Hand-over after the visit to the hospital group

Their night staff can't keep up with disinfecting wards and corridors. They want a self-driving robot that follows a mapped route, spreads disinfectant as a dry mist and returns to its charger. We expect to sell 300 a year.

What they need:
- 10 litres of water-based disinfectant on board, mostly dilute hydrogen peroxide. Output is 1.2 litres an hour in droplets under 10 µm, released all round and at least 900 mm above the floor.
- Six hours of rounds on a 24 V supply, at 140 W on average.
- At most 600 mm wide and 1,300 mm high. It turns on the spot in a 650 mm alcove. At most 90 kg empty.
- 1.5 m/s in clear corridors, 10 mm door sills, and 5° ramps with a full tank. It must stay parked on such a ramp unpowered, and staff must be able to push it away.
- It keeps clear of people and glass doors, and stops short of open stairs.
- An emergency stop to IEC 60947-5-1 that takes a 250 N palm blow. The top takes a 140 N sideways push.
- Filling below 1.2 m and draining into a bucket, without workshop tools. Pushing on a drain hose takes 60 N. Spills must not reach the electrics.
- A touch screen of at least 8 inches, and spoken messages.
- It mates with our existing dock: two sprung 10 mm pins, 120 mm apart and 124 mm above the floor, 29.6 V and 8 A, with an infrared beacon midway between them, 199 mm above the floor.

Works cost should stay under 6,000 euros.

We are a mid-sized builder of service machines with our own machining, metalwork, wiring and assembly. Suppliers for castings, forgings, profiles, rubber, circuit boards, coatings and every usual plastics process are within reach.

## Design

**Steady, yet small enough to turn**

I allow 75 kg empty. With 10 kg of liquid the robot weighs 834 N. A 5° ramp pulls it back with 834 × sin 5° = 73 N, and I add 2 percent, 17 N, for rolling.

A square base that turns inside 650 mm could have sides of only 460 mm. So the base is round: a 514 mm drum under a 522 mm light ring, with a column of about 400 mm above. Two driven wheels on the cross axis, 400 mm apart, let it turn on the spot. Four bought twin-wheel casters stand at ±100 and ±160 mm. One caster fore and one aft would be cheaper, but the tower could then tip over the diagonals between caster and wheel.

Six rigid supports can't all touch a real floor, so the driven wheels are sprung. Each rides on two 12 mm hardened posts in linear ball bushes, under two springs of about 5.1 N/mm, compressed 15.5 mm. That gives 158 N, plus about 54 N for the wheel unit's own weight, so the pair presses on the floor with some 420 N. Climbing needs 90 N, a grip of 0.21. Travel is 12 mm down and only 7 mm up, because the short upward travel lets a tyre prop the tower when someone pushes it sideways.

**Torque in 82 mm**

With an 82.5 mm wheel radius, climbing takes 90 × 0.0825 / 2 = 3.7 N m a wheel. Accelerating at 1.5 m/s² on the ramp adds 5.3 N m. A geared motor would do, but only 82 mm lies between the battery's side and the tyre, and the wheel carrier needs 30 of it. I put a direct-drive outer-rotor servo inside the hub: 8 N m rated, 15 peak. At 180 rpm it gives 1.56 m/s on new tyres and 1.54 after 1 mm of wear, where 175 rpm would leave 1.49; the controller holds the robot to 1.5. Bearings 6003 and 6004 carry it.

A spring-applied 5 N m brake sits beside each hub. Parking full on the ramp needs 73 × 0.0825 / 2 = 3.0 N m. A release button on the shoulder frees the brakes straight from the battery, so staff can push the robot while it is switched off. If the battery's protection has cut out, the brakes would stay locked until it is charged or changed, so a small reserve battery on the base plate then feeds the button.

The axle is turned alloy steel with flats, clamped in a milled aluminium carrier by a steel cap. Hub shell and cover are turned aluminium, with magnet bore and bearing seat cut in one chucking.

The base is a stack of laser-cut steel plates on posts: 10 mm at the bottom, then two 6 mm decks. A cast aluminium base would need a pattern and more machining, and would remove weight from where the tower wants it. The bottom plate weighs about 13 kg. Four 30 mm aluminium slot profiles carry the column, whose covers therefore bear little.

**Fog above, liquid below**

A two-fluid nozzle needs a compressor, which is noisy and eats into a 140 W budget. Ultrasonic discs at 1.7 MHz make droplets of about 3 µm from 80 W, so I buy a four-disc unit rated at 1.2 litres an hour.

Placing the tank above the atomiser would save a pump, but would raise 10 kg by some 400 mm and the full robot's centre of gravity by 10 × 400 / 85 = 47 mm. The tank stays low, and a diaphragm pump lifts liquid to a small cup. A standpipe holds 65 mm of depth there and returns the surplus. A 60 mm fan on the dry side draws filtered room air and blows it over the liquid. The fog rises through a 50 mm bore to four outlets in the head.

The collar's sunken top is the filling funnel, and an O-ring keeps spills out of the column. A spill hose takes overfill through the base to the floor, and a drip tray under the tank drains the same way. The drain valve sits in a stainless bracket, so the 60 N of a hose being pushed on never reaches the tank's weld.

The tank is rotationally moulded HDPE, since a blow mould is hard to repay at this volume. Cup, hood and head are moulded PP: each combines sockets, spigots or bosses that would otherwise be many welded joints. Hoses are silicone, and seals in the mist path are FKM or EPDM.

**Stopping before the stairs**

At 1.5 m/s² the robot needs 750 mm to stop from full speed, and 0.1 s of delay adds 150. Two rangers look down out of the scanner's slot and see the floor 960 mm ahead of the casters. Six edge sensors in the base cover the 0.3 m/s creep: with 0.05 s of delay it stops in 45 mm, and the foremost looks 98 mm ahead of the casters, though a slanting edge leaves only about 50. A laser scanner, a depth camera and five ultrasonic rangers watch for people, posts and glass.

The emergency stop has two channels, in a moulded pocket with 16 mm of finger room round the cap. The pocket's floor is 3.5 mm thick for the palm blow, and its wall is bonded to shoulder and column.

**Covers that 6,000 euros can bear**

Injection moulds for column halves 670 mm tall would swallow the cost aim at 300 sets a year. I thermoform the large ABS covers, and front and rear column halves share one tool, with different openings routed afterwards. Moulding is kept for small or intricate parts, such as the screen's housing and the sensor bezels. Battery, drive, computer, sensors, screen, pump, fan and valves are bought.

**Wiring, building and getting back in**

Two looms climb through 44 mm holes in the decks, and the hoses have grommets of their own. Motor and brake cables have a bow for the 19 mm of wheel travel. Each drum half hangs on one coiled lead with a plug, so it can be drawn off before it is unplugged.

Assembly runs upward: wheels and electrics on the base plate, decks, uprights, tank, mist unit, then covers. The rear column half comes off with four screws. The battery slides out forward once the front drum and one stop are off.

**Check against the brief**

- Tank: met, about 10.6 litres inside for the 10 asked.
- Mist rate, droplet size and all-round spread from the four outlets: to be tested. Outlet height: met, 1,134 mm against 900.
- Running time: met at 140 W, 24 × 45 × 0.8 / 140 = 6.2 h from the 45 Ah battery at 80 percent of its capacity. One of 35 Ah would give just 24 × 35 / 140 = 6.0 h when new, with no reserve. At full mist, 185 W, a new battery lasts 5.8 h, which misses the six. The mist takes 93 W of that, so 140 W allows it for only about half the round. Steady mist needs 185 × 6 / (24 × 0.8) = 58 Ah, so the buyer must say how long it runs before the battery is settled.
- Size: met, 522 mm wide, or 600 at most once the base is widened, and 1,170 high against 1,300. The screen's lower corners overhang the base and sweep about 550 mm, within the alcove's 650.
- Mass: met at about 75 kg, and just met at 90 with all the ballast, to be confirmed on the scales.
- Speed: met, 1.5 m/s even with 1 mm of tyre wear. Ramp: met, 3.7 N m of 8 climbing and 3.0 of 5 parked, or 4.4 and 3.5 once ballast brings the full robot from 85 to 100 kg. Pushing it away uphill takes 90 N, or 106 with ballast, and is to be tried by staff. Holding both brakes off takes 4 W, so the reserve battery of 0.6 Ah does it for 24 × 0.6 / 4 = 3.6 h.
- 10 mm sill: to be tested. From standstill it takes about 9 N m a wheel and a grip of 0.5, and the last 3 mm lift the whole body. With the ballast asked for below it takes at least 9 × 100 / 85 = 10.6 N m, and the wheel springs must be stiffened until the pair presses with 420 × 100 / 85 = 494 N. Otherwise the casters carry all the ballast, and the grip needed rises to 0.5 × (981 − 420) / (834 − 420) = 0.7.
- Stairs: 900 mm against 960 at full speed, and 45 against about 50 creeping at a slanting edge, on paper, to be tested. Glass: to be tested. People: missed. The toe strip has 1 mm of stroke and is no bumper, so a safety-rated scanner must stop the drive directly, at a price to be worked out. Its beam must run no higher than 200 mm, since today's, at 287, passes over someone lying on the floor; room for it ahead of the battery is still to be checked.
- Top push: missed. The 135 N that I estimate below for the empty robot's shoulder is only 135 × 1,007 / 1,134 = 120 N at the head, and a full tank raises that to 136 N at most. The head's strength is to be tested.
- Emergency stop: panel hole and key follow IEC 60947-5-1; the switch itself, the palm blow and the hose push are to be tested.
- Filling height: met, 1,045 mm against 1,200. Draining: met, the nozzle is 415 mm up and its hatch opens with a coin; about 0.1 litre stays in the sump. Spills: to be tested.
- Screen: met, 10.1 inches against 8. Speech: met, two speakers. Dock: positions met, contacts 120 mm apart at 124, with a receiver midway at 199; a wider base must carry them outward. The contacts' flat faces, 18 mm across, let the pins stray 4 mm, so docking that closely, charging at 29.6 V and 8 A, and following the mapped route are to be tested.
- Cost: not costed; the sum against 6,000 euros must be worked out before release. The shared forming tool, flat-cut decks, stock profiles and bought units serve it.

The weakness that must go is tipping. I estimate that about 105 N at the shoulder tips it forward when empty with its casters against a sill, and 135 N sideways. Harder braking than 1.5 m/s² is ruled out too, since the rear casters would lift at about 2, and a 5° descent already uses up 0.86 of that. Wheels and casters must move outward, on a base of up to 600 mm with ballast up to 90 kg, until neither 140 N at the head from any side nor braking downhill upsets it; the rangers must then look farther ahead, and the edge sensors move out with the casters. At 90 kg the push needs a lever of 140 × 1,134 / 883 = 180 mm, against 105 × 1,007 / 736 = 144 now, and 600 mm gives only some 39 more, so a tilt test and a downhill stop must confirm it. Pushing it over a sill takes 2 × 9 / 0.0825 = 218 N, and with that ballast at least 218 × 100 / 85 = 256 N, so the release button must move to a push handle on the uprights, no higher than 140 × 1,134 / 256 = 620 mm and wide enough for two people, since that force is too much for one. None of these changes is in the model that follows yet; wider base, stiffer springs, handle, scanner, battery size and cost sum hold up its release.

design.py (build123d, millimetres) builds the pieces and their assembly, and ends with product, the parts list, where each made piece names the folder of its shop programs. Its other words: bodies: what moves as one, the first standing still; joins: how the copies of a body hold; joints: a tree, each at 0 in the pose drawn; holds_by: the pair that keeps a setting, or hand, or load; stops: copies that meet at the end of a range; rolls: how it runs on the floor; springs: their two ends; cables: drawn only; order: each copy with the way it comes from, and how far; show: about six seconds of the product at work; comes_out: pulls right out; along: threaded on before the wire is fixed; in_place: wound, tied or threaded where it sits; carries: the load of its use; yearly: how many are made in a year; spec: the ratings, loads, sizes and flows of such a product; drives: what moves each axis; tools: tool points with their payload. Part 1 of 5:

FILE: design.py
"""Autonomous dry-mist disinfection robot. Millimetres; the screen looks toward -y, the stop button is on +x."""

import functools
import math

from build123d import *


LOW = (Align.CENTER, Align.CENTER, Align.MIN)
HIGH = (Align.CENTER, Align.CENTER, Align.MAX)
UP, DOWN, FRONT, BACK = (0, 0, 1), (0, 0, -1), (0, -1, 0), (0, 1, 0)
CLEAR = {3: 3.4, 4: 4.5, 5: 5.5, 6: 6.6}
PITCH = {3: 0.5, 4: 0.7, 5: 0.8, 6: 1.0}
SUNK_HEAD = {3: 6.72, 4: 8.96, 6: 13.44}  # ISO 10642
PILOT = 2.8  # for 3.5 mm tapping screws
GLUE = 0.1
DRAFT = 1


def tan(angle):
    return math.tan(math.radians(angle))


def polar(r, angle):
    """A place in plan, the angle counted from straight ahead toward +x."""
    return r * math.sin(math.radians(angle)), -r * math.cos(math.radians(angle))


def corners(x, y, about=(0, 0)):
    return [(about[0] + i * x, about[1] + j * y) for j in (-1, 1) for i in (-1, 1)]


def moved(places, by):
    return [(x + by[0], y + by[1]) for x, y in places]


# Drum, bumper band and scanner slot
DRUM_R, DRUM_WALL, DRUM_Z, DRUM_TOP, DRUM_SEAM = 257, 4, 38, 274, 0.2
FACET_Z, FACET_TILT, FACET_DROP = 226, 22.5, 28
LENS_XS, LENS_D, LENS_T = (-28, 3, 28), 13, 3
SONAR_Z, SONAR_FRONT, SONAR_HOLE = 199, (-40, 0, 40), 24
SONAR_REAR, BEACON_ANGLE = (150, 210), 180  # between the rear sonars a receiver finds the dock's infrared beam
BEZEL, BEZEL_T, SONAR_D = (53, 26), 1.5, 20
POST_ANGLES, DRUM_SCREW_ZS = (-58, 58, 122, 238), (125, 215)
COVER, COVER_Z, COVER_T = (29, 152), 170, 1
BAND_T, BAND_Z, BAND_FRONT, BAND_SIDE = 1.5, 35, 55, 88
TOUCH, TOUCH_Z, TOUCH_LEADS = (14, 1), 46, (-45, 225)  # contact strips behind the band
TOUCH_NOTCH, TOUCH_NOTCH_Z = 12, DRUM_Z + 5  # open to the rim, so that a finished lead is laid in
LINER_R, LINER_WALL, LINER_CHORD, LINER_H = 252.5, 2.5, -232, 27
ISLAND_R, ISLAND_Y, ISLAND_DRAFT = 165, 60, 5
LINER_SCREWS = [polar(228, a) for a in (-95, -35, 35, 95)]

# Light ring and column
RING_R, RING_WALL, RING_H, RING_BORE, RING_DRAFT = 261, 2.5, 27, 232, 3
RING_SCREWS = [polar(240, 30 + 60 * k) for k in range(6)]
COLUMN_WALL, COLUMN_Z, COLUMN_TOP, COLUMN_SEAM = 3, 332, 1002, 0.15
SKIRT_Z, SKIRT_ROUND, FLARE_R, FLARE_Z, FLARE_ROUND, TOP_R = 353, 20, 207, 432, 200, 198.5
COLUMN_LEAN = math.degrees(math.atan2(FLARE_R - TOP_R, COLUMN_TOP - FLARE_Z))
HOOP_R, HOOP_T, HOOP_Z, HOOP_H, HOOP_TURN = 257.85, 2, 326, 20, 358
SPEAKER_Z, SPEAKER_X, SPEAKER_PITCH, SPEAKER_HOLE, SPEAKER_D, SPEAKER_DEPTH = 573, 52, 8, 3, 50, 9
GRILLE, DIMPLE_D, DIMPLE_DEPTH = (20, 7), 2.5, 1  # columns and rows; away from the speakers the holes are blind
STRIP, STRIP_Z, STRIP_LENS = (12, 206), 840, 1.8
VENT, VENT_ZS = (90, 6), [880 + 12 * k for k in range(6)]  # air intake at the back
WINDOW_X, WINDOW_Z, WINDOW_ROUND = 136, 798, 16  # behind the pod
SHOULDER_T, SHOULDER_SPIGOT, SHOULDER_ROUND, SHOULDER_CHORD, SHOULDER_BORE = 5, 3, 3, -128.6, 64
SHOULDER_TOP = COLUMN_TOP + SHOULDER_T
STOP_X, STOP_D, STOP_Z, STOP_NOTCH, STOP_TRAVEL, STOP_HOLE, POCKET_WALL = 168, 48, 981, 80, 4, 22.3, 3.5  # 16 of finger room round the cap
POCKET_COVE, POCKET_ROUND = POCKET_WALL / 2, 1.5 * POCKET_WALL  # between floor and wall, inside and outside
STOP_KEY = (3.2, 24.1)  # width of the key's recess, and the size over it and the hole, IEC 60947-5-1
FIXING_ZS, TAB_ANGLE, TAB_GAP, TAB_TIP, TAB_KNEE = (500, 950), 35, 0.35, 7, 11  # the rear half is the service cover
LUG_W, LUG_T, LUG_L, LUG_SLOT, LUG_SLOT_AT = 16, 3, 58, 14.8, 42.1
HATCH, HATCH_Z, HATCH_ROUND, HATCH_LAP, HATCH_T, HATCH_PLAY = (70, 64), 432, 10, 5, 2, 0.3  # the drain valve lies behind it
HATCH_RIM, HATCH_SLIT, HATCH_BARB, COIN_SLOT = (1.6, 8), (32, 0.8), (8, 3), (16, 1)

# Screen pod
POD_Y, POD_TOP, POD_TILT, POD_HALF, POD_FACE_L, POD_ROUND, POD_WALL = -152, 1007.5, 30, 138, 190, 26, 2.5
POD_BACK, POD_CHIN_Z, POD_FLANGE_HALF, POD_FLANGE_Z, POD_LEDGE, POD_BLEND = -120, 785, 153, 784, -128.7, 8
POD_COVE = POD_WALL / 2  # rounds the inside corners
DISPLAY, DISPLAY_DROP = (222, 139), 98  # opening for the 10.1 inch panel
PANEL = (236, 156, 10)
CLAMP_DROPS, CLAMP_X, CLAMP_W, CLAMP_PAD, CLAMP_TAB, CLAMP_HOLE, CLAMP_T = (46, 156), 125, 262, 18, 20, 12, 2

# Collar and head
COLLAR_W, COLLAR_ROUND, COLLAR_H, COLLAR_DRAFT, COLLAR_WALL = 250, 42, 38, 9, 3
WELL_W, WELL_ROUND, WELL_DRAFT = 210, 22, 6
COLLAR_SCREWS, COLLAR_BORE, COLLAR_FILLER, COLLAR_GAP = [(26, 93), (93, 26), (-26, -93), (-93, -26)], 62, 62.6, 0.3  # two screws flank the filler's seal
HEAD_GASKET_T, HEAD_GASKET_SET, WASHER_T, SEAL_SET, WELL_SEAL_SEAT = 1, 0.8, 0.8, 2, 68.8  # the collar's well is the filler's funnel
WELL_Z = SHOULDER_TOP + COLLAR_WALL
HEIGHT, HEAD_Z = 1170, WELL_Z + HEAD_GASKET_SET
NECK_R, NECK_H, NECK_ROUND, HEAD_R, FUNNEL_H, HEAD_WALL = 48, 57, 55, 88, 103, 2.5
CAP_BAND, CAP_H, OUTLET_Z = 35, HEIGHT - HEAD_Z - FUNNEL_H, 20
OUTLET, OUTLET_HOLE, OUTLET_L, OUTLET_WALL, OUTLET_TAPER = (42, 20), (38, 16), 22, 1.4, 8
OUTLET_BARB, BARB_CATCH, FLASH_ROOM = (10, 4), 0.5, 0.8
HEAD_SCREWS = [polar(39, 120 * k) for k in range(3)]  # from under the top plate: the head clamps its gasket and the well's floor on the shoulder

# Chassis
PLATE_R, PLATE_Z, PLATE_T = 252, 86, 10
PLATE_TOP = PLATE_Z + PLATE_T
EDGE_BREAK = 0.5  # on the base plate and the upper deck, whose edges a hand reaches from below and through the scanner's slot
DECK_T, LOWER_Z, UPPER_Z, UPPER_R = 6, 264, 298, 250
LOWER_TOP, UPPER_TOP = LOWER_Z + DECK_T, UPPER_Z + DECK_T
RING_Z = UPPER_TOP + GLUE
POST_W, POST_R, POST_L, POST_INSET = 20, 242.8, LOWER_Z - PLATE_TOP, 3
POST_SCREWS = [polar(POST_R - POST_INSET, a) for a in POST_ANGLES]
SLOT_POSTS, SLOT_POST_D, SLOT_POST_L = corners(105, 100, (0, ISLAND_Y)), 20, UPPER_Z - LOWER_TOP
THREAD = {4: 11, 6: 15}  # depth of blind threads
LOOM_HOLES, LOOM_D, GROMMET_WALL = [(-105, 20), (-60, 148)], 44, 3
LEAK_AT, HOSE_HOLE, SPILL_AT, SPILL_HOLE, HOSE_END = (108, 48), 20, (-137, 109), 26, PLATE_Z - 10  # leaks and overfill run through the base to the floor
PIN_D, PIN_L, PIN_HOLE, PIN_DEPTH, POST_PIN, UPRIGHT_PIN = 3, 20, 3.2, 15, (6.5, -4.5), (11.6, 11.6)  # spring pins keep posts and uprights from turning
CLIFF_R, CLIFF_D, CLIFF_L, CLIFF_HOLE = 236, 12, 36, 12.5
CLIFFS = [polar(CLIFF_R, a) for a in (-50, 50, 130, 180, 230)]  # 80 or more from a caster's axis; its wheels sweep 59
FRONT_CLIFF, FRONT_CLIFF_HOLES = (34, 14, 10), [(-12, 0), (12, 0)]  # the sixth is flat and hangs under the plate, out of the battery's way
CLIFF_RISER, RISER_HOLE = polar(233, 28), 18
RANGER, RANGER_ANGLES, RANGER_R, RANGER_DIP, RANGER_UP, RANGER_XS = (36, 18, 13), (-14, 14), 140, 18, 17, (-11, 11)  # the beams meet the floor 960 ahead of the casters
RANGER_FOOT, RANGER_HOLES, RANGER_WINDOW, RANGER_WINDOW_Y = 22, [(x, 14) for x in RANGER_XS], (28, 60), -65
LEAD_WAY, DRUM_LEAD_R, DRUM_LEAD_Z, DRUM_LEAD_D, LEAD_CLIP, LEAD_CLIP_ANGLES = 22, 247, 174, 4, 12, (-42, 222)  # each strip's lead rises through a notch in the plate's rim
DRUM_SOCKETS, DRUM_PLUG, SOCKET_FOOT, SOCKET_HOLES = [(-124, -195), (-124, 195)], (18, 16, 16), (38, 16), [(-14, 0), (14, 0)]
COIL_R, COIL_TURNS, COIL_PITCH = 13, 5, 4.4  # 400 of lead, for a drum half that is drawn off by 280
SHEET = 2

# Casters: twin wheels on the 92 x 64 standard top plate
CASTERS, CASTER_D, CASTER_TRAIL, CASTER_TREAD, CASTER_WIDTH = corners(100, 160), 65, 22, 15, 54
CASTER_PLATE, CASTER_HOLES = (92, 64, 3), corners(36.5, 22.5)
CASTER_SCREWS = [(x + u, y + v) for x, y in CASTERS for u, v in CASTER_HOLES]

# Hub wheel, along its axle from the middle of the tread, outward positive
WHEEL_X, WHEEL_R, TREAD, TYRE_ROUND = 200, 82.5, 45, 6
HUB_R, HUB_BORE, HUB_STEP, HUB_FLOOR, HUB_BOSS, HUB_END = 70.5, 121, 112, 17.5, 50, 33
HUB_SCREWS = [polar(65.5, 60 * k) for k in range(6)]
COVER_IN, COVER_OUT, COVER_END, COVER_BOSS = -19.5, -27.5, -38, 54
OUTER_BEARING, INNER_BEARING, SEAL = (17, 35, 10, 22.8), (20, 42, 12, 27), (20, 35, 6)  # 6003, 6004, lip seal
STATOR_D, STATOR_BORE, STATOR_HUB, STACK, MAGNET_L, AIR_GAP = 108, 22, 18, 24, 26, 0.6
AXLE_END, AXLE_D, AXLE_FLATS, FLATS_END, AXLE_COLLAR, AXLE_BORE, LEAD_Z, LEAD_D = -75, 19, 17, -42, 26, 8, -14, 8
LEAD_NOTCH, WAVE = 14, (22, 17.2, 1)  # the leads' way through the encoder board; the wave spring as fitted
KEY, KEYWAY, KEY_DEPTH, KEY_Z = (15.9, 6), (16, 5.98), 3.5, 1  # DIN 6885 A in a P9 keyway
BRAKE_D, BRAKE_BORE, BRAKE_L, BRAKE_TAPS = 100, 58, 13.5, [polar(44, a) for a in (30, 150, 210, 330)]
DISC_D, DISC_T, DISC_Z, BRAKE_SQUARE, SQUARE_END, BRAKE_PLAY = 90, 2.4, -33, 50, COVER_OUT - 1, 0.15  # the disc floats on four flats of the cover's boss
ANCHOR_T, ANCHOR_EAR, ANCHOR_UP, ANCHOR_YS = 3, (66, 46), 58, (-15, 15)
ANCHOR_Z, ANCHOR_TAPS = FLATS_END - ANCHOR_T, [(-ANCHOR_UP, y) for y in ANCHOR_YS]

# Wheel slides
CARRIER_W, CARRIER_STEM, CARRIER_SPAN = 30, 56, 152
CARRIER_X = WHEEL_X + ANCHOR_Z - CARRIER_W / 2
CARRIER_FOOT, CARRIER_WING, CARRIER_TOP, AXLE_SLOT = -8, 29.5, 132, AXLE_D + 0.2
GUIDE_Y, GUIDE_D, BUSH_D, BUSH_L, BUSH_PLAY = 60, 12, 21, 30, 0.04  # LM12UU linear ball bushes
DROOP, BUMP = 12, 7  # the short upward travel lets the tyres prop the tower when it is pushed sideways
GUIDES, CAP_SCREWS, AXLE_CAP_T = corners(CARRIER_X, GUIDE_Y), corners(7, 19), 16
SET_GUIDES, FREE_GUIDES = GUIDES[:2], GUIDES[2:]  # a rear post finds its place by the carrier before its screws are tightened
BUFFER_D, BUFFER_BORE, BUFFER_T, SLEEVE_D, SLEEVE_BORE, SEAT_D, SEAT_T = 20, 11.5, 4, 22, 12.1, 32, 3
SPRING_Z = WHEEL_R + CARRIER_TOP
SLEEVE_L = LOWER_Z - (SPRING_Z + BUMP + BUFFER_T)
SPRING_D, SPRING_WIRE, SPRING_COILS, SPRING_FREE, SPRING_L = 30, 2.8, 6, 62, LOWER_Z - SEAT_T - SPRING_Z

# Battery and electrics in the base
BATTERY, BATTERY_Y, BATTERY_PLAY = (190, 250, 126), -25, 1  # it slides out forward, behind the front drum
SOCKET_AT, BATTERY_PLUG, PLUG_DEPTH = (50, 96), (40, 16, 26), 10
STRAP_W, STRAP_YS, STRAP_FOOT, STRAP_HOLE_X = 30, (-70, 80), 120, 110
FOAM, FOAM_SET = (40, 20, 6), 4.5
CHOCK_W, CHOCK_H, CHOCK_FOOT, CHOCK_T, CHOCK_HOLES = 100, 36, 23, 3, [(-35, 15), (35, 15)]
DRIVE, DRIVE_Y = (150, 97, 31), -20  # it hangs under the lower deck
DRIVE_HOLES = corners(71, 25)
POWER_BOARD, POWER_AT, BOARD_T, BOARD_ROUND, BOARD_HOLE, SPACER_L = (148, 80), (0, 168), 1.6, 3, 3.2, 9
POWER_HOLES = corners(57, 35)
POWER_PLUGS = {"battery": (42, -31), "dock": (42, 31), "column": (16, -31), "stop": (-3, -33), "coil": (-17, -33), "computer": (-38, -33), "switch": (-14, 33), "drive": (-26, 33),
               "left brake": (67, 24), "right brake": (-67, 24), "release": (67, 0), "reserve": (67, -20)}
CONTACTOR_AT, FUSE_AT, FOOT_HOLES = (102, 160), (150, -118), [(-25, 0), (25, 0)]
RESERVE, RESERVE_AT = (32, 58, 54), (150, 118)  # this small battery frees the brakes when the main one has cut out
CONTACT_XS, CONTACT_Z, CONTACT_D, CONTACT_L, CONTACT_HOLE = (-60, 60), 124, 20, 17, 24
SHANK_D, SHANK_L, SHANK_HOLE, CONTACT_WASHER = 9, 16.2, 9.2, (12, 4.3, 1)  # the cable's lug is screwed to the brass, not to the plastic
BLOCK, BLOCK_Y, BLOCK_HOLES = (40, 16, 44), 226, [(-14, 0), (14, 0)]
SWITCH_Z, SWITCH_D, SWITCH_HOLE = 236, 19, 19.2
RELEASE_AT = (-60, 155)  # the brakes' release button, on the shoulder behind the collar, under the hand that pushes
SCANNER_Y, SCANNER_D, SCANNER_HOLE, SCANNER_Z = -165, 76, 80, LOWER_Z - SPACER_L
SCANNER_HOLES, BRACKET_HOLES = corners(20, 20), corners(47, 32)
BRACKET_W, BRACKET_BACK, BRACKET_TAB = 110, 42, 28
CAMERA, CAMERA_GAP, CAMERA_XS = (80, 20, 20), 1.5, (-25, 25)
COMPUTER, COMPUTER_AT, COMPUTER_HOLES = (150, 110, 42), (25, -25), corners(81, 40)
ANTENNAS = [(-185, 60), (185, 60)]

# Column frame
UPRIGHTS, PROFILE = corners(105, 115), 30
SLOT_MOUTH, SLOT_LIP, SLOT_W, SLOT_DEPTH = 8.2, 2.2, 16.5, 9  # 30 x 30 profile, slot 8
TOP_PLATE, TOP_PLATE_Z = (240, 260), COLUMN_TOP - SHOULDER_SPIGOT - DECK_T
SHELF_T, SHELF_X, SHELF_Y, SHELF_FLANGE, SHELF_SCREW_DROP = 4, 148, 130, 34, 24
TANK_SHELF_Z, CUP_SHELF_Z = 392, 850
SLOT_NUT_L, REST_DROP = 18, 10.6  # each slot nut stands on a pin, which sets its height
DUCT, DUCT_WALL = 30, 1.5
DUCTS = [(0, -SHELF_Y - SHELF_T - DUCT / 2), (LOOM_HOLES[1][0], SHELF_Y + SHELF_T + DUCT / 2)]

# Tank and mist system
DRIP, DRIP_ROUND, DRIP_WALL, DRIP_DRAFT, DRIP_NOTCH, RIB, RIB_X = (298, 197, 32), 30, 2.5, 6, 25, (48, 150, 15.5), 64  # its ends locate the tank
BAY_W, BAY_END, BAY_ROUND = 52, 211, 14  # a bay of the tray runs out under the drain's joints and nozzle
TANK, TANK_ROUND, TANK_EDGE, TANK_WALL, TANK_DRAFT = (290, 180, 236), 28, 8, 4, 1.5  # 10 litres and headroom
SUMP_W, SUMP_DEPTH, SUMP_ROUND = 28, 13, 12  # a channel in the floor, on whose flat end the drain is welded
DRIP_Z = TANK_SHELF_Z + GLUE
TANK_Z = DRIP_Z + DRIP_WALL + RIB[2]
TANK_TOP = TANK_Z + TANK[2]
BAR_X, ROD_Y, BAR_W, BAR_T, ROD_L, TANK_STOP = 41, 110, 20, 4, 280, (20, 9)
ROD_Z = TANK_SHELF_Z - SHELF_T - 5  # a jam nut under the shelf locks each rod, and 8 of thread is left for a tall tank
TANK_RODS = corners(BAR_X, ROD_Y)
FILLER_AT, FILLER_D, FILLER_HOLE, FILLER_FLANGE, FILLER_SCREWS = (66, 66), 62, 26, (84, 7), [polar(37, 120 * k - 45) for k in range(3)]
FILLER_THREAD, FILLER_PITCH, FILLER_THREAD_L, FILLER_CONE, FILLER_TAIL = 52, 2, 14, -18, -41  # M52 x 2 leaves a mouth of 50
DRAIN_UP, DRAIN_D, DRAIN_BORE, DRAIN_HOSE = 8, 22, 8, (16, 11)  # the bore's sill is level with the tank's floor
VALVE_AT, VALVE_L, KNOB_AT, NOZZLE_D, NOZZLE_L = 69, 32, 22, 12, 13
BULKHEAD, BULKHEAD_FLATS, BULKHEAD_NUT = (16, 1.5, 11), 14.5, (22, 6)  # the flats keep the valve upright in its bracket
YOKE_W, YOKE_T, YOKE_STEP, YOKE_TOP, YOKE_TONGUE, YOKE_GAP, YOKE_XS = 88, 3, 388, 24, 30, 2, (-36, 36)
LID_AT, LID_HOLE, LID_THREAD, LID_H = (92, 8), 56, 63, 18
SPILL_FROM, RETURN_AT, OVERFLOW_AT, PUMP_AT, FEED_AT = (-121, 10), (-97, 0), (-68, 24), (108, -39), (35, -39)
LEVEL_AT, LEVEL_HOLE, LEVEL_SCREWS = (0, 0), 24, [polar(19, 120 * k) for k in range(3)]
BOSS_D, BOSS_T, BOSS_PILOT = 48, 10, 29.8
BOSS_LEAD, BOSS_LEAD_ANGLE, BOSS_ROUND = 2.2, 20, 0.5  # the O-ring's lead-in, ISO 3601-2
LEVEL_Z = TANK_TOP + BOSS_T
FLOAT_AT, GLAND_AT, FAN_AT, BAFFLE_X = (-68, -24), (35, 39), (-82, 0), -47
SPIGOT_D, SPIGOT_BORE, SPIGOT_L, PORT_D, PORT_T, HOSE_D, HOSE_BORE, HOSE_BEND = 10, 6.5, 22, 22, 3, 13.5, 9.6, 36
OVERFLOW_D, OVERFLOW_BORE, PIPE_Z, OVERFLOW_TOP, SUCTION_TOP = 16, 12, TANK_Z + 8, 694, TANK_TOP + 30
WIDE_HOSE, WIDE_PORT_D, SPILL_BEND, ELBOW_H, ELBOW_L = (20, 15), 24, 70, 36, 30  # the spill's crest lies under the cup's floor
BARB, BARB_L, PIPE_WALL, BEAD = 0.6, 5, 1, 0.24  # a moulded bead this low strips from the tool
CUP, CUP_X, CUP_ROUND, CUP_WALL, CUP_DRAFT, CUP_FLANGE, CUP_FLANGE_T, LIQUID = (162, 104, 131), -34, 11.5, 2.5, 1.5, 16.5, 3, 65
CUP_Z = CUP_SHELF_Z + CUP_FLANGE_T - CUP[2]
CUP_SCREWS = moved([(x, y) for x in (-60, 0, 60) for y in (-61.5, 61.5)] + corners(90.5, 28), (CUP_X, 0))
GASKET_T, GASKET_SET, PAD_D, HOOD_RIM = 4, 2.6, 8, (2.2, 8)  # closed-cell EPDM sponge, about 50 kPa at this squeeze
GATE_TAB, GATE_AT = (8, 2), (CUP_X, CUP[1] / 2 + CUP_FLANGE)  # width, and how far it stands out of the hood's flange
HOOD_Z = CUP_SHELF_Z + CUP_FLANGE_T + GASKET_SET
HOOD_R, HOOD_H, BAFFLE_H, SOCKET_D, SOCKET_L, HEAD_LEDGE = 42, 38, 50, 60.3, 22, 24
RISER_D, RISER_BORE, RISER_Z = 60, 50, HOOD_Z + HOOD_H
RISER_FLOAT = 4
RISER_L = round(HEAD_Z + HEAD_LEDGE - RISER_Z - RISER_FLOAT)
GROOVE_W, GROOVE_AT, RISER_GROOVE, CORD = 3.4, 9, 56.2, 2.5
ATOMISER, ATOMISER_EARS, EAR_H = (64, 64, 30), [(0, -39), (0, 39)], 10
FAN, FAN_BORE, FAN_HOLES = (60, 25), 56, corners(25, 25)  # 60 mm fan
INTAKE_D, INTAKE_HOSE, INTAKE_Z, INTAKE_BEND, INTAKE_RISE, INTAKE_FLANGE, INTAKE_TAIL = 50, (54, 49.6), 938, 52, 26, 5, 14  # the fan draws from the vents through a filter, not from the column
FILTER, FILTER_Z, FILTER_LEDGE, FILTER_WALL, FILTER_GAP = (94, 154, 20), 891, 4, 2, 1.5
FILTER_BOX_Y, FILTER_SEAT_Y, FILTER_MOUTH_Y, FILTER_FIXINGS = 166, 178, 200, [(x, CUP_SHELF_Z - SHELF_SCREW_DROP) for x in (-30, 30)]
PUMP_HOLES, PUMP_H = corners(25, 14), 42
MIST_BOARD, MIST_AT, MIST_HOLES, STANDOFF_L = (124, 50), (-12, 98), corners(57, 20), 10
MIST_PLUGS = {"supply": (-40, 17), "bus": (-22, 19), "ring": (-11, 19), "right strip": (0, 19), "left strip": (11, 19),
              "valve": (-44, -19), "float": (-33, -19), "level": (-22, -19), "fan": (-11, -19), "pump": (0, -19), "atomiser": (40, -18)}
PLUG_L, PLUG_GROOVE, RELIEF, CAP_BRIM, KNURL_D, KNURL_H = 11, 20, (49, 4), (60, 3), 40, 23


def column_r(z):
    return FLARE_R - (z - FLARE_Z) * tan(COLUMN_LEAN)


def at(x, y, z, way=UP):
    return Location(Plane(origin=(x, y, z), z_dir=way))


def heads(places, z, way=UP):
    return [at(x, y, z, way) for x, y in places]


def outward(angle, r, z, lean=0):
    """A place on a round wall: its z points out of the wall and its y up along it."""
    return Rot(0, 0, angle) * Pos(0, -r, z) * Rot(90 - lean, 0, 0)


FACET = Plane(outward(0, DRUM_R, FACET_Z, FACET_TILT) * Pos(0, FACET_DROP, 0))
CAMERA_BACK = FACET.offset(-DRUM_WALL - CAMERA_GAP - CAMERA[2])
POD_FACE = Plane(outward(0, -POD_Y, POD_TOP, POD_TILT))
PANEL_BACK = POD_FACE.offset(-POD_WALL - PANEL[2])
CLAMP_BENDS = [PANEL_BACK.from_local_coords((0, -drop, 0)) for drop in CLAMP_DROPS]
SPEAKER_ANGLES = [math.degrees(math.asin(s * SPEAKER_X / column_r(SPEAKER_Z))) for s in (-1, 1)]
SPEAKER_HOLES = [(s * SPEAKER_X + i * SPEAKER_PITCH, SPEAKER_Z + j * SPEAKER_PITCH) for s in (-1, 1) for j in range(-2, 3) for i in range(-2, 3) if abs(i * j) < 4]
GRILLE_XS, GRILLE_ZS = ([middle + (k - (n - 1) / 2) * SPEAKER_PITCH for k in range(n)] for middle, n in zip((0, SPEAKER_Z), GRILLE))
DIMPLES = [(x, z) for x in GRILLE_XS for z in GRILLE_ZS if (x, z) not in SPEAKER_HOLES + corners(GRILLE_XS[-1], GRILLE_ZS[-1] - SPEAKER_Z, (0, SPEAKER_Z))]
DRAIN_SEAT = outward(180, TANK[1] / 2 - (TANK[2] / 2 - DRAIN_UP) * tan(TANK_DRAFT), DRAIN_UP, -TANK_DRAFT)  # square to the tank's wall, so the pipe falls outward
DRAIN_PIPE = Pos(0, 0, TANK_Z) * DRAIN_SEAT
VALVE = DRAIN_PIPE * Pos(0, 0, VALVE_AT)
YOKE_FEET = [at(x, SHELF_Y + SHELF_T, TANK_SHELF_Z - SHELF_SCREW_DROP, BACK) for x in YOKE_XS]
RANGER_STANDS = [Rot(0, 0, a) * Pos(0, -RANGER_R, UPPER_TOP) for a in RANGER_ANGLES]
RANGER_SEAT = Rot(90 + RANGER_DIP, 0, 0) * Pos(0, RANGER_UP, 0)
CHOCKS = [Pos(0, BATTERY_Y, PLATE_TOP) * Rot(0, 0, a) * Pos(0, BATTERY[1] / 2 + gap, 0) for a, gap in ((0, FOAM_SET), (180, 0))]  # a pad on the rear one presses the battery against the front one
DECK_POSTS = [Rot(0, 0, a) * Pos(0, -POST_R, PLATE_TOP) for a in POST_ANGLES]


def outline(points, plane=Plane.XZ):
    """A closed section; a third number rounds that corner."""
    with BuildSketch(plane) as section:
        Polygon(*[p[:2] for p in points], align=None)
        for u, v, *r in points:
            if r:
                fillet(section.vertices().sort_by_distance((u, v, 0))[0], r[0])
    return section.sketch


def beside(line, t):
    """The line that runs t to the left of a line; the radii of its corners follow."""
    points = [Vector(*p[:2]) for p in line]
    normals = [Vector(a.Y - b.Y, b.X - a.X).normalized() for a, b in zip(points, points[1:])]
    result = []
    for k, p in enumerate(points):
        a, b = normals[max(k - 1, 0)], normals[min(k, len(normals) - 1)]
        q = p + (a + b) * (t / (1 + a.dot(b)))
        result.append((q.X, q.Y, *(r - math.copysign(t, a.cross(b).Z) for r in line[k][2:])))
    return result


def wall(line, t, plane=Plane.XZ):
    """The section of a wall or bent strip, t thick, to the left of a line."""
    return outline(line + beside(line, t)[::-1], plane)


def turned(points):
    with BuildPart() as body:
        revolve(outline(points), Axis.Z)
    return body.part


def tube(d, bore, length, start=0):
    return turned([(bore / 2, start), (d / 2, start), (d / 2, start + length), (bore / 2, start + length)])


def tapered(size, radius, plane, depth, draft):
    """A round-cornered block that narrows from a plane."""
    with BuildPart() as block:
        with BuildSketch(plane):
            RectangleRounded(*size[:2], radius)
        extrude(amount=depth, taper=draft)
    return block.part


def in_plan(frames, places):
    return [tuple((frame * Pos(*place)).position)[:2] for frame in frames for place in places]


def barbed(d, tip, way=1):
    """The outside of a hose tail, from its tip to the back of its barb; way is 1 if it points up."""
    return [(d / 2 - 0.5, tip), (d / 2 + BARB, tip - way * (BARB_L - 1)), (d / 2 + BARB, tip - way * BARB_L), (d / 2, tip - way * BARB_L)]


def downward(z, x=0, y=0):
    return Plane(origin=(x, y, z), x_dir=(1, 0, 0), z_dir=DOWN)


# ---------------------------------------------------------------- Outer shells


def drum_body(inset, facet, past=0):
    with BuildPart() as body:
        with Locations((0, 0, DRUM_Z - past)):
            Cylinder(DRUM_R - inset, DRUM_TOP - DRUM_Z + 2 * past, align=LOW)
        if facet:
            split(bisect_by=FACET.offset(-inset), keep=Keep.BOTTOM)
    return body.part


def drum_half(front):
    with BuildPart() as half:
        add(drum_body(0, front))
        add(drum_body(DRUM_WALL, front, 1), mode=Mode.SUBTRACT)
        split(bisect_by=Plane.XZ.offset(DRUM_SEAM if front else -DRUM_SEAM), keep=Keep.TOP if front else Keep.BOTTOM)
        with Locations(*[outward(a, DRUM_R, SONAR_Z) for a in (SONAR_FRONT if front else (*SONAR_REAR, BEACON_ANGLE))]):
            Hole(SONAR_HOLE / 2, 10)
        with Locations(outward(TOUCH_LEADS[0 if front else 1], DRUM_R, TOUCH_NOTCH_Z)):
            Hole(TOUCH_NOTCH / 2, 10)
        with Locations(*[outward(a, DRUM_R, z) for a in (POST_ANGLES[:2] if front else POST_ANGLES[2:]) for z in DRUM_SCREW_ZS]):
            CounterSinkHole(CLEAR[4] / 2, SUNK_HEAD[4] / 2, 10, 90)
    return half.part


def make_front_drum():
    with BuildPart() as drum:
        add(drum_half(True))
        with BuildSketch(FACET):
            with Locations(*[(x, 0) for x in LENS_XS]):
                Circle(LENS_D / 2)
        extrude(amount=-2 * DRUM_WALL, mode=Mode.SUBTRACT)
    return drum.part


REAR_HOLES = [(0, SWITCH_Z, SWITCH_HOLE), *[(x, CONTACT_Z, CONTACT_HOLE) for x in CONTACT_XS]]


def make_rear_drum():
    with BuildPart() as drum:
        add(drum_half(False))
        with BuildSketch(Plane.XZ):
            for x, z, d in REAR_HOLES:
                with Locations((x, z)):
                    Circle(d / 2)
        extrude(amount=-DRUM_R, mode=Mode.SUBTRACT)
    return drum.part


TRIM_R = DRUM_R + GLUE
BAND_R = TRIM_R + TOUCH[1] + GLUE


def band_edge():
    """The band's upper edge as seen from the front: low in the middle, high at the sides."""
    x = BAND_R + BAND_T
    return Edge.make_three_point_arc((-x, BAND_SIDE), (0, BAND_FRONT), (x, BAND_SIDE))


def make_bumper_band():
    """A flush toe strip, for what is too low for the scanner and the sonars, which keep the robot off walls and glass. It stands on its contact strip alone."""
    with BuildPart() as band:
        add(tube(2 * (BAND_R + BAND_T), 2 * BAND_R, BAND_SIDE - BAND_Z + 1, BAND_Z))
        split(bisect_by=Plane.XZ.offset(DRUM_SEAM))
        with BuildSketch(Plane.XZ):
            with Locations(band_edge().arc_center):
                Circle(band_edge().radius)
        extrude(amount=RING_R, mode=Mode.SUBTRACT)
    return band.part


def barrel(r):
    """The solid inside a round wall of radius r, as seen from a place on that wall at the origin."""
    with BuildPart() as body:
        with Locations((0, 0, -r)):
            Cylinder(r, 400, rotation=(90, 0, 0))
    return body.part


def make_screw_cover():
    with BuildPart() as cover:
        with BuildSketch(Plane.XY.offset(-2)):
            SlotOverall(COVER[1], COVER[0], rotation=90)
        extrude(amount=5)
        add(barrel(TRIM_R + COVER_T).translate((0, 0, COVER_T)), mode=Mode.INTERSECT)
        add(barrel(TRIM_R), mode=Mode.SUBTRACT)
    return cover.part


def make_sonar_bezel():
    with BuildPart() as bezel:
        with BuildSketch(Plane.XY.offset(-3)):
            SlotOverall(*BEZEL)
        extrude(amount=6)
        add(barrel(TRIM_R + BEZEL_T).translate((0, 0, BEZEL_T)), mode=Mode.INTERSECT)
        add(barrel(TRIM_R), mode=Mode.SUBTRACT)
        add(turned([(0, 0.5), (SONAR_HOLE / 2 - 0.05, 0.5), (SONAR_HOLE / 2 - 0.15, -8), (0, -8)]))
        add(turned([(0, 3), (SONAR_D / 2 + 0.02, 3), (SONAR_D / 2 + 0.14, -8), (0, -8)]), mode=Mode.SUBTRACT)
    return bezel.part


def make_lens_window():
    """Black to the eye, clear to the camera's infrared."""
    with BuildPart() as window:
        Cylinder(LENS_D / 2 - GLUE, LENS_T, align=HIGH)
    return window.part


LINER_LINE = [(LINER_R + ISLAND_Y + 20, LINER_WALL), (ISLAND_R, LINER_WALL, 3), (ISLAND_R - 40 * tan(ISLAND_DRAFT), LINER_WALL + 40)]


def liner_outline():
    with BuildSketch() as plan:
        Circle(LINER_R)
        split(bisect_by=Plane.XZ.offset(-LINER_CHORD), keep=Keep.BOTTOM)
    return plan.sketch


def make_slot_liner():
    with BuildPart() as liner:
        extrude(liner_outline(), LINER_H)
        with Locations((0, ISLAND_Y)):
            add(turned(LINER_LINE + beside(LINER_LINE, LINER_WALL)[::-1]), mode=Mode.INTERSECT)
        with Locations((0, SCANNER_Y)):
            Hole(SCANNER_HOLE / 2)
        with Locations(*LINER_SCREWS):
            Hole(CLEAR[4] / 2)
    return liner.part


def ring_line(past=0):
    return [(RING_BORE, 0), (RING_R - RING_H * tan(RING_DRAFT), 0, 6), (RING_R + past * tan(RING_DRAFT), RING_H + past)]


def make_light_ring():
    with BuildPart() as ring:
        revolve(wall(ring_line(2), RING_WALL), Axis.Z)
        split(bisect_by=Plane.XY.offset(RING_H), keep=Keep.BOTTOM)
        with Locations(*RING_SCREWS):
            Hole(CLEAR[4] / 2)
    return ring.part


def column_line(past=0):
    return [(RING_R, COLUMN_Z - past), (RING_R, SKIRT_Z, SKIRT_ROUND), (FLARE_R, FLARE_Z, FLARE_ROUND), (column_r(COLUMN_TOP + past), COLUMN_TOP + past)]


def column_cone(more, low=500, high=1040):
    """The straight part of the column as a solid, larger by more."""
    return turned([(0, low), (column_r(low) + more, low), (column_r(high) + more, high), (0, high)])


def column_half():
    with BuildPart() as half:
        revolve(wall(column_line(1), COLUMN_WALL), Axis.Z)
        with Locations((0, -RING_R - COLUMN_SEAM / 2, COLUMN_Z)):
            Box(3 * RING_R, 2 * RING_R, COLUMN_TOP - GLUE - COLUMN_Z, align=LOW, mode=Mode.INTERSECT)
        with BuildSketch(Plane.YZ):
            with Locations((0, STRIP_Z)):
                SlotOverall(STRIP[1], STRIP[0], rotation=90)
        extrude(amount=RING_R, both=True, mode=Mode.SUBTRACT)
    return half.part


def stop_notch(side):
    with BuildPart() as notch:
        with Locations((side * TOP_R, 0, STOP_Z)):
            Box(40, STOP_NOTCH, 40, align=LOW)
    return notch.part


def dimple_floor(x):
    return math.sqrt(column_r(SPEAKER_Z) ** 2 - x**2) - DIMPLE_DEPTH


def make_front_column():
    with BuildPart() as shell:
        add(column_half())
        add(stop_notch(1), mode=Mode.SUBTRACT)
        with BuildSketch(Plane.XZ):
            with Locations((0, WINDOW_Z)):
                RectangleRounded(2 * WINDOW_X, 300, WINDOW_ROUND, align=(Align.CENTER, Align.MIN))
            with Locations(*SPEAKER_HOLES):
                Circle(SPEAKER_HOLE / 2)
        extrude(amount=RING_R, mode=Mode.SUBTRACT)
        with Locations(*[at(x, -dimple_floor(x), z, FRONT) for x, z in DIMPLES]):
            Cylinder(DIMPLE_D / 2, COLUMN_WALL, align=LOW, mode=Mode.SUBTRACT)
    return shell.part


def cover_fixing(side, z):
    """The middle of a bracket's tab, for a cover that faces -y."""
    x = UPRIGHTS[3][0] + PROFILE / 2 + LUG_T - TAB_KNEE * math.cos(math.radians(TAB_ANGLE))
    y = math.sqrt((column_r(z) - COLUMN_WALL - TAB_GAP) ** 2 - x**2)
    return Plane(origin=(side * x, -y, z), x_dir=(0, 0, -side), z_dir=(*polar(1, side * TAB_ANGLE), 0))


COVER_TABS = [cover_fixing(side, z) for z in FIXING_ZS for side in (-1, 1)]
COVER_SCREWS = [tab.offset(TAB_GAP + COLUMN_WALL) for tab in COVER_TABS]


def make_cover_bracket():  # the lower pair sits at one end of its slot and the upper pair at the other
    with BuildPart() as bracket:
        knee, along = Vector(0, TAB_KNEE, 0), Vector(0, *polar(1, TAB_ANGLE))
        end = knee + along * LUG_L
        extrude(wall([(end.Y, end.Z), (TAB_KNEE, 0, 2 * LUG_T), (-TAB_TIP, 0)], LUG_T, Plane.YZ), LUG_W / 2, both=True)
        Hole(1.5, LUG_T)
        with BuildSketch(Plane(origin=knee + along * LUG_SLOT_AT, x_dir=along, z_dir=along.cross(Vector(1, 0, 0)))):
            SlotOverall(LUG_SLOT, CLEAR[6])
        extrude(amount=LUG_T + 1, both=True, mode=Mode.SUBTRACT)
    return bracket.part


def make_rear_column():
    """Built facing -y like the front half, whose forming tool it shares, and turned round when placed."""
    with BuildPart() as shell:
        add(column_half())
        add(stop_notch(-1), mode=Mode.SUBTRACT)
        with BuildSketch(Plane.XZ):
            with Locations(*[(0, z) for z in VENT_ZS]):
                SlotOverall(*VENT)
            with Locations((0, HATCH_Z)):
                RectangleRounded(*HATCH, HATCH_ROUND)
        extrude(amount=RING_R, mode=Mode.SUBTRACT)
        with Locations(*COVER_SCREWS):
            CounterSinkHole(CLEAR[3] / 2, SUNK_HEAD[3] / 2, 6, 90)
    return shell.part


def flare_y(x, z, under=0):
    """How far the hollow of the flare, or what lies under it, stands from the column's seam."""
    turn = math.degrees(math.atan2(RING_R - FLARE_R, FLARE_Z - SKIRT_Z)) - COLUMN_LEAN
    centre = Vector(FLARE_R, FLARE_Z) + Vector(FLARE_ROUND, FLARE_ROUND * tan(turn / 2)).rotate(Axis.Z, COLUMN_LEAN)
    return math.sqrt((centre.X - math.sqrt((FLARE_ROUND + under) ** 2 - (z - centre.Y) ** 2)) ** 2 - x**2)


def column_body(inset):
    line = beside(column_line(), inset)
    return turned([(0, line[0][1]), *line, (0, line[-1][1])])


def hatch_block(grow, inset):
    """The hatch's opening, larger by grow, from the column's seam out to inset under its face."""
    with BuildPart() as block:
        with BuildSketch(Plane.XZ):
            with Locations((0, HATCH_Z)):
                RectangleRounded(HATCH[0] + 2 * grow, HATCH[1] + 2 * grow, HATCH_ROUND + grow)
        extrude(amount=RING_R)
        add(column_body(inset), mode=Mode.INTERSECT)
    return block.part


def make_drain_hatch():
    """Both sides of its rim are slit from the plate and spring behind the cover's wall; a coin prises it out."""
    with BuildPart() as hatch:
        add(hatch_block(-HATCH_PLAY, -HATCH_T / 2))
        add([hatch_block(-HATCH_PLAY - HATCH_RIM[0], -HATCH_T), column_body(HATCH_RIM[1])], mode=Mode.SUBTRACT)
        with BuildPart(mode=Mode.SUBTRACT):
            with Locations((0, -RING_R, HATCH_Z)):
                Box(2 * HATCH[0], RING_R, HATCH_SLIT[0])
            add(column_body(HATCH_SLIT[1]), mode=Mode.SUBTRACT)
        with BuildPart():
            add(hatch_block(HATCH_LAP, -HATCH_T))
            add(column_body(0), mode=Mode.SUBTRACT)
        with BuildPart(mode=Mode.SUBTRACT):
            with Locations((0, -RING_R, HATCH_Z - HATCH[1] / 2 - HATCH_LAP)):
                Box(COIN_SLOT[0], RING_R, 1.5 * HATCH_LAP)
            add(column_body(-COIN_SLOT[1]), mode=Mode.INTERSECT)
        edge, low = HATCH[0] / 2, HATCH_Z - HATCH_BARB[0] / 2
        y, y_top = (-flare_y(edge, z, COLUMN_WALL) for z in (low, low + HATCH_BARB[0]))
        for s in (-1, 1):
            ramps = [(s * (edge - BARB_CATCH), y - BARB_CATCH), (s * (edge + BARB_CATCH), y + BARB_CATCH), (s * (edge + BARB_CATCH), y + 1), (s * (edge - BARB_CATCH), y + 1 + HATCH_BARB[1])]
            extrude(outline(ramps, Plane.XY.offset(low)), HATCH_BARB[0], dir=Vector(0, y_top - y, HATCH_BARB[0]).normalized())
    return hatch.part


def make_skirt_hoop():  # centres the column in the light ring and backs the rear half's rim
    with BuildPart() as hoop:
        revolve(outline([(HOOP_R - HOOP_T, 0), (HOOP_R, 0), (HOOP_R, HOOP_H), (HOOP_R - HOOP_T, HOOP_H)]), Axis.Z, HOOP_TURN)
    return hoop.part


SPIGOT_R = TOP_R - COLUMN_WALL - 0.2


def make_shoulder():
    with BuildPart() as shoulder:
        Cylinder(TOP_R, SHOULDER_T, align=LOW)
        fillet(shoulder.edges().sort_by(Axis.Z)[-1], SHOULDER_ROUND)
        Cylinder(SPIGOT_R, SHOULDER_SPIGOT, align=HIGH)
        split(bisect_by=Plane.XZ.offset(-SHOULDER_CHORD), keep=Keep.BOTTOM)
        with BuildSketch():
            Circle(SHOULDER_BORE / 2)
            with Locations((STOP_X + STOP_NOTCH, 0)):
                SlotCenterToCenter(2 * STOP_NOTCH, STOP_NOTCH)
            with Locations(FILLER_AT):
                Circle(COLLAR_FILLER / 2)
            with Locations(*COLLAR_SCREWS, *HEAD_SCREWS):
                Circle(CLEAR[4] / 2)
            with Locations(RELEASE_AT):
                Circle(SWITCH_HOLE / 2)
        extrude(amount=10, both=True, mode=Mode.SUBTRACT)
        with Locations((*FILLER_AT, SHOULDER_T)):  # the cone wedges the O-ring against both the filler neck and the collar
            CounterSinkHole(COLLAR_FILLER / 2, WELL_SEAL_SEAT / 2, counter_sink_angle=90)
    return shoulder.part


POCKET_Z = STOP_Z - POCKET_WALL
POCKET_H = COLUMN_TOP - SHOULDER_SPIGOT - POCKET_Z


def pocket_body():
    """The stop pocket as a solid that runs on through the column's wall."""
    with BuildPart() as body:
        with BuildSketch():
            with Locations((STOP_NOTCH, 0)):
                SlotCenterToCenter(2 * STOP_NOTCH, STOP_NOTCH + 2 * POCKET_WALL + 0.8)
        extrude(amount=POCKET_H, taper=DRAFT)
        fillet(body.faces().sort_by(Axis.Z)[0].edges(), POCKET_ROUND)
    return body.part


def make_stop_pocket():
    with BuildPart() as pocket:
        add(pocket_body())
        with BuildSketch(Plane.XY.offset(POCKET_H)):
            with Locations((STOP_NOTCH, 0)):
                SlotCenterToCenter(2 * STOP_NOTCH, STOP_NOTCH + 0.4)
        extrude(amount=POCKET_WALL - POCKET_H, taper=DRAFT, mode=Mode.SUBTRACT)
        fillet(pocket.faces().filter_by(Plane.XY).sort_by(Axis.Z)[1].edges(), POCKET_COVE)
        add(column_cone(-COLUMN_WALL - GLUE).translate((-STOP_X, 0, -POCKET_Z)), mode=Mode.INTERSECT)
        Cone(STOP_HOLE / 2, STOP_HOLE / 2 + POCKET_WALL * tan(DRAFT), POCKET_WALL, align=LOW, mode=Mode.SUBTRACT)
        with BuildSketch():
            with Locations((STOP_HOLE / 2 - STOP_KEY[1], 0)):
                RectangleRounded(STOP_HOLE / 2, STOP_KEY[0], 0.3, align=(Align.MIN, Align.CENTER))
        extrude(amount=POCKET_WALL, taper=-DRAFT, mode=Mode.SUBTRACT)
    return pocket.part


STRIP_BACK = -COLUMN_WALL - 2


def make_light_strip():
    with BuildPart() as strip:
        with BuildSketch(Plane.XY.offset(STRIP_BACK)):
            SlotOverall(STRIP[1] + 12, STRIP[0] + 12, rotation=90)
        extrude(amount=2)
        add(barrel(column_r(STRIP_Z) - COLUMN_WALL).translate((0, 0, -COLUMN_WALL - GLUE)), mode=Mode.INTERSECT)
        with BuildSketch(Plane.XY.offset(STRIP_BACK + 1)):
            SlotOverall(STRIP[1] - 0.4, STRIP[0] - 0.4, rotation=90)
        extrude(amount=-STRIP_BACK - 0.7, taper=DRAFT)
        with BuildSketch(Plane.XY.offset(STRIP_BACK)):
            SlotOverall(STRIP[1] - 4, STRIP[0] - 4, rotation=90)
        extrude(amount=0.3 - STRIP_BACK - STRIP_LENS, taper=DRAFT, mode=Mode.SUBTRACT)
    return strip.part


def make_speaker_ring():
    with BuildPart() as ring:
        r = SPEAKER_D / 2
        add(turned([(r - 2.4, -SPEAKER_DEPTH), (r + 1, -SPEAKER_DEPTH), (r + 0.8, 0), (r - 2.2, 0)]))
        add(barrel(column_r(SPEAKER_Z) - COLUMN_WALL - GLUE), mode=Mode.INTERSECT)
    return ring.part


def pod_wedge(inset):
    """The pod's body, from its leaning face back into the column."""
    with BuildPart() as wedge:
        x, top, chin = POD_HALF - inset, 10, inset - POD_FACE_L
        face = outline([(-x, top), (-x, chin, POD_ROUND - inset), (x, chin, POD_ROUND - inset), (x, top)], POD_FACE.offset(-inset))
        x, top, chin = x + 2.5, POD_TOP + 12, POD_CHIN_Z + 1.1 * inset
        back = outline([(-x, top), (-x, chin, POD_ROUND - 6 - inset), (x, chin, POD_ROUND - 6 - inset), (x, top)], Plane.XZ.offset(-POD_BACK))
        loft([face, back], ruled=True)
    return wedge.part


def pod_roof(inset):
    return Plane(origin=(0, POD_Y, POD_TOP - inset), z_dir=(0, -tan(DRAFT), 1))

def pod_root(body):
    """The edges along which the wedge grows out of the round flange."""
    flange = max(body.faces().filter_by(GeomType.CONE), key=lambda f: f.area)
    return [e for e in flange.edges() if all(abs(v.X) < POD_HALF + 4 and v.Y < POD_LEDGE for v in e.vertices()) and POD_FLANGE_Z + 5 < e.center().Z < POD_TOP - 20]


@functools.cache
def pod_room(inset, more):
    """What the pod encloses: its wedge, less a wall, and the column behind its flange."""
    with BuildPart() as room:
        add(column_cone(more, 700))
        split(bisect_by=POD_FACE.offset(-inset - 0.5), keep=Keep.BOTTOM)
        add(pod_wedge(inset))
        split(bisect_by=pod_roof(inset), keep=Keep.BOTTOM)
        fillet(pod_root(room.part), POD_BLEND + inset)
        face, roof = (room.faces().filter_by(plane)[0] for plane in (POD_FACE, pod_roof(inset)))
        fillet(face.edges() + [e for e in roof.edges() if e not in face.edges()], POD_COVE)
    return room.part


@functools.cache
def pod_bosses():
    with BuildPart() as bosses:
        for bend in CLAMP_BENDS:
            with BuildSketch(Plane(origin=(0, bend.Y, bend.Z - CLAMP_HOLE), x_dir=(1, 0, 0), z_dir=FRONT)):
                with Locations((-CLAMP_X, 0), (CLAMP_X, 0)):
                    Circle(3.3)
            extrude(amount=30, taper=-0.7)
        split(bisect_by=POD_FACE.offset(-1), keep=Keep.BOTTOM)
        with Locations(*[at(x, b.Y, b.Z - CLAMP_HOLE, BACK) for b in CLAMP_BENDS for x in (-CLAMP_X, CLAMP_X)]):
            Cone(PILOT / 2 - 0.15, PILOT / 2, 16, align=HIGH, mode=Mode.SUBTRACT)
    return bosses.part


def make_screen_pod():
    with BuildPart() as pod:
        x = POD_FLANGE_HALF
        extrude(outline([(-x, POD_TOP + 9), (-x, POD_FLANGE_Z, POD_ROUND), (x, POD_FLANGE_Z, POD_ROUND), (x, POD_TOP + 9)], Plane.XZ.offset(-POD_BACK)), 100, taper=DRAFT)
        add(column_cone(GLUE + POD_WALL, 700), mode=Mode.INTERSECT)
        split(bisect_by=POD_FACE.offset(-1), keep=Keep.BOTTOM)
        add(pod_wedge(0))
        split(bisect_by=pod_roof(0), keep=Keep.BOTTOM)
        split(bisect_by=Plane.XZ.offset(-POD_LEDGE))
        fillet(pod_root(pod.part), POD_BLEND)
        face = max(pod.faces().filter_by(POD_FACE), key=lambda f: f.area)
        fillet(face.edges(), 2.5)
        add(pod_room(POD_WALL, GLUE), mode=Mode.SUBTRACT)
        add(pod_bosses())
        with BuildSketch(POD_FACE.offset(-POD_WALL - 0.1)) as inner:
            with Locations((0, -DISPLAY_DROP + 1.5)):
                RectangleRounded(*DISPLAY, 1.5)
        with BuildSketch(POD_FACE.offset(0.1)) as outer:
            with Locations((0, -DISPLAY_DROP)):
                RectangleRounded(DISPLAY[0] + 1, DISPLAY[1] + 1, 2)
        loft([inner.sketch, outer.sketch], mode=Mode.SUBTRACT)
    return pod.part


def make_screen_clamp():
    with BuildPart() as clamp:
        line = [(CLAMP_PAD * math.sin(math.radians(POD_TILT)), CLAMP_PAD * math.cos(math.radians(POD_TILT))), (0, 0, 2 * CLAMP_T), (0, -CLAMP_TAB)]
        extrude(wall(line, CLAMP_T, Plane.YZ), CLAMP_W / 2, both=True)
        with Locations(*[at(x, 0, -CLAMP_HOLE, BACK) for x in (-CLAMP_X, CLAMP_X)]):
            Hole(2, 5)
    return clamp.part


def collar_body(inset, past=0):
    """The collar as a solid, smaller by inset, its skirt carried on by past."""
    with BuildPart() as body:
        grow = past * tan(COLLAR_DRAFT) - inset / math.cos(math.radians(COLLAR_DRAFT))
        add(tapered([COLLAR_W + 2 * grow] * 2, COLLAR_ROUND + grow, Plane.XY.offset(-past), COLLAR_H + past - inset, COLLAR_DRAFT))
        grow = inset / math.cos(math.radians(WELL_DRAFT)) - inset * tan(WELL_DRAFT)
        add(tapered([WELL_W + 2 * grow] * 2, WELL_ROUND + grow, downward(COLLAR_H - inset), COLLAR_H - COLLAR_WALL, WELL_DRAFT), mode=Mode.SUBTRACT)
        fillet(body.faces().sort_by(Axis.Z)[-1].edges(), 5 - inset)
        fillet(body.faces().filter_by(Plane.XY).sort_by(Axis.Z)[1].edges(), 3 + inset)
    return body.part


def make_collar():
    with BuildPart() as collar:
        add(collar_body(0, 2))
        add(collar_body(COLLAR_WALL, 3), mode=Mode.SUBTRACT)
        with BuildSketch(Plane.XY.offset(COLLAR_GAP)):
            Rectangle(2 * COLLAR_W, 2 * COLLAR_W)
            RectangleRounded(WELL_W + 10, WELL_W + 10, WELL_ROUND, mode=Mode.SUBTRACT)
        extrude(amount=-5, mode=Mode.SUBTRACT)
        Hole(COLLAR_BORE / 2)
        with Locations(FILLER_AT):
            Hole(COLLAR_FILLER / 2)
        with Locations(*COLLAR_SCREWS, *HEAD_SCREWS):
            Hole(CLEAR[4] / 2)
    return collar.part


def make_head_gasket():
    with BuildPart() as gasket:
        Cylinder(NECK_R, HEAD_GASKET_T, align=LOW)
        Hole(COLLAR_BORE / 2)
        with Locations(*HEAD_SCREWS):
            Hole(CLEAR[4] / 2)
    return gasket.part


def make_head_funnel():
    """Its flat rim is hot-plate welded to the cap's; the flash rolls into the gap outside the lip."""
    with BuildPart() as funnel:
        inner, socket, lip = NECK_R - HEAD_WALL, SOCKET_D / 2, HEAD_R - HEAD_WALL - FLASH_ROOM
        add(turned([
            (NECK_R - 0.8, 0), (NECK_R, NECK_H, NECK_ROUND), (HEAD_R, FUNNEL_H - 1), (HEAD_R, FUNNEL_H),
            (lip, FUNNEL_H), (lip - 0.2, FUNNEL_H + 3), (lip - 1.6, FUNNEL_H + 3), (lip - 1.8, FUNNEL_H - 3),
            (inner, NECK_H + 0.9, NECK_ROUND + HEAD_WALL), (inner - 0.3, HEAD_LEDGE + 11), (RISER_BORE / 2, HEAD_LEDGE + 2.2),
            (RISER_BORE / 2, HEAD_LEDGE), (socket - 0.05, HEAD_LEDGE), (socket + 0.15, HEAD_LEDGE - SOCKET_L + 1), (socket + 0.7, HEAD_LEDGE - SOCKET_L),
            (socket + 2.2, HEAD_LEDGE - SOCKET_L), (socket + 2.5, HEAD_LEDGE + 2.8), (inner - 0.7, HEAD_LEDGE + 8), (inner - 0.35, 0)]))
        with Locations(*HEAD_SCREWS):
            Cone(3.3, 3.6, HEAD_LEDGE + 7, align=LOW)
            Cone(PILOT / 2, PILOT / 2 - 0.25, HEAD_LEDGE + 4, align=LOW, mode=Mode.SUBTRACT)
    return funnel.part


def cap_body(inset, past=0):
    with BuildPart() as body:
        with BuildSketch(Plane.XZ) as section:
            with BuildLine():
                r, top = HEAD_R - inset, CAP_H - inset
                rim = (r - CAP_BAND * tan(DRAFT), CAP_BAND - 0.6 * inset)
                Polyline((0, top), (0, -past), (r + past * tan(DRAFT), -past), rim)
                TangentArc((0, top), rim, tangent=(1, 0))
            make_face()
            fillet(section.vertices().sort_by_distance((*rim, 0))[0], 4 - inset)
        revolve(axis=Axis.Z)
    return body.part


OUTLET_PLACES = [outward(90 * k, HEAD_R - OUTLET_Z * tan(DRAFT), OUTLET_Z, DRAFT) for k in range(4)]


def outlet_pin(k, length):
    with BuildPart() as pin:
        with BuildSketch(outward(90 * k, HEAD_R - 12, OUTLET_Z)):
            SlotOverall(*OUTLET_HOLE)
        extrude(amount=length)
    return pin.part


def make_head_cap():
    with BuildPart() as cap:
        add(cap_body(0))
        add(cap_body(HEAD_WALL, 1), mode=Mode.SUBTRACT)
        add([outlet_pin(k, 20) for k in range(4)], mode=Mode.SUBTRACT)
    return cap.part


OUTLET_R = HEAD_R - OUTLET_Z * tan(DRAFT)


def outlet_duct(inset, past=0):
    with BuildPart() as duct:
        grow = (1 + past) * tan(OUTLET_TAPER) - inset - 0.1
        with BuildSketch(downward(1 + past)):
            SlotOverall(OUTLET_HOLE[0] + 2 * grow, OUTLET_HOLE[1] + 2 * grow)
        extrude(amount=OUTLET_L + 1 + 2 * past, taper=OUTLET_TAPER)
    return duct.part


def make_mist_outlet():
    """Two barbs snap behind the cap's wall."""
    with BuildPart() as outlet:
        with BuildSketch(Plane.XY.offset(-4)):
            SlotOverall(*OUTLET)
        extrude(amount=6)
        add(barrel(OUTLET_R), mode=Mode.SUBTRACT)
        add(outlet_duct(0))
        catch, back = OUTLET_HOLE[1] / 2 + BARB_CATCH, -HEAD_WALL - 0.25
        for s in (-1, 1):
            ramp = [(s * (catch - 2), back), (s * catch, back), (s * catch, back - 0.5), (s * (catch - 2), back - OUTLET_BARB[1])]
            extrude(outline(ramp, Plane.YZ), OUTLET_BARB[0] / 2, both=True)
        add(barrel(OUTLET_R + 0.9).translate((0, 0, 0.9)), mode=Mode.INTERSECT)
        add(outlet_duct(OUTLET_WALL, 1), mode=Mode.SUBTRACT)
    return outlet.part


# ---------------------------------------------------------------- Chassis

STRAP_SCREWS = [(s * STRAP_HOLE_X, y) for y in STRAP_YS for s in (-1, 1)]
CHOCK_SCREWS = in_plan(CHOCKS, CHOCK_HOLES)
FOOT_SCREWS, DRIVE_SCREWS = moved(FOOT_HOLES, CONTACTOR_AT) + moved(FOOT_HOLES, FUSE_AT), moved(DRIVE_HOLES, (0, DRIVE_Y))
BLOCK_SCREWS = [p for x in CONTACT_XS for p in moved(BLOCK_HOLES, (x, BLOCK_Y))]
RESERVE_SCREWS = moved(FOOT_HOLES, RESERVE_AT)
POST_PINS, UPRIGHT_PINS = in_plan(DECK_POSTS, [POST_PIN]), moved(UPRIGHTS, UPRIGHT_PIN)
SOCKET_SCREWS, RANGER_SCREWS = [p for socket in DRUM_SOCKETS for p in moved(SOCKET_HOLES, socket)], in_plan(RANGER_STANDS, RANGER_HOLES)
POWER_SCREWS, CLIFF_SCREWS = moved(POWER_HOLES, POWER_AT), moved(FRONT_CLIFF_HOLES, (0, -CLIFF_R))
PLATE_TAPS = {6: CASTER_SCREWS, 5: STRAP_SCREWS + CHOCK_SCREWS, 4: FOOT_SCREWS + BLOCK_SCREWS + SOCKET_SCREWS + RESERVE_SCREWS, 3: POWER_SCREWS + CLIFF_SCREWS}
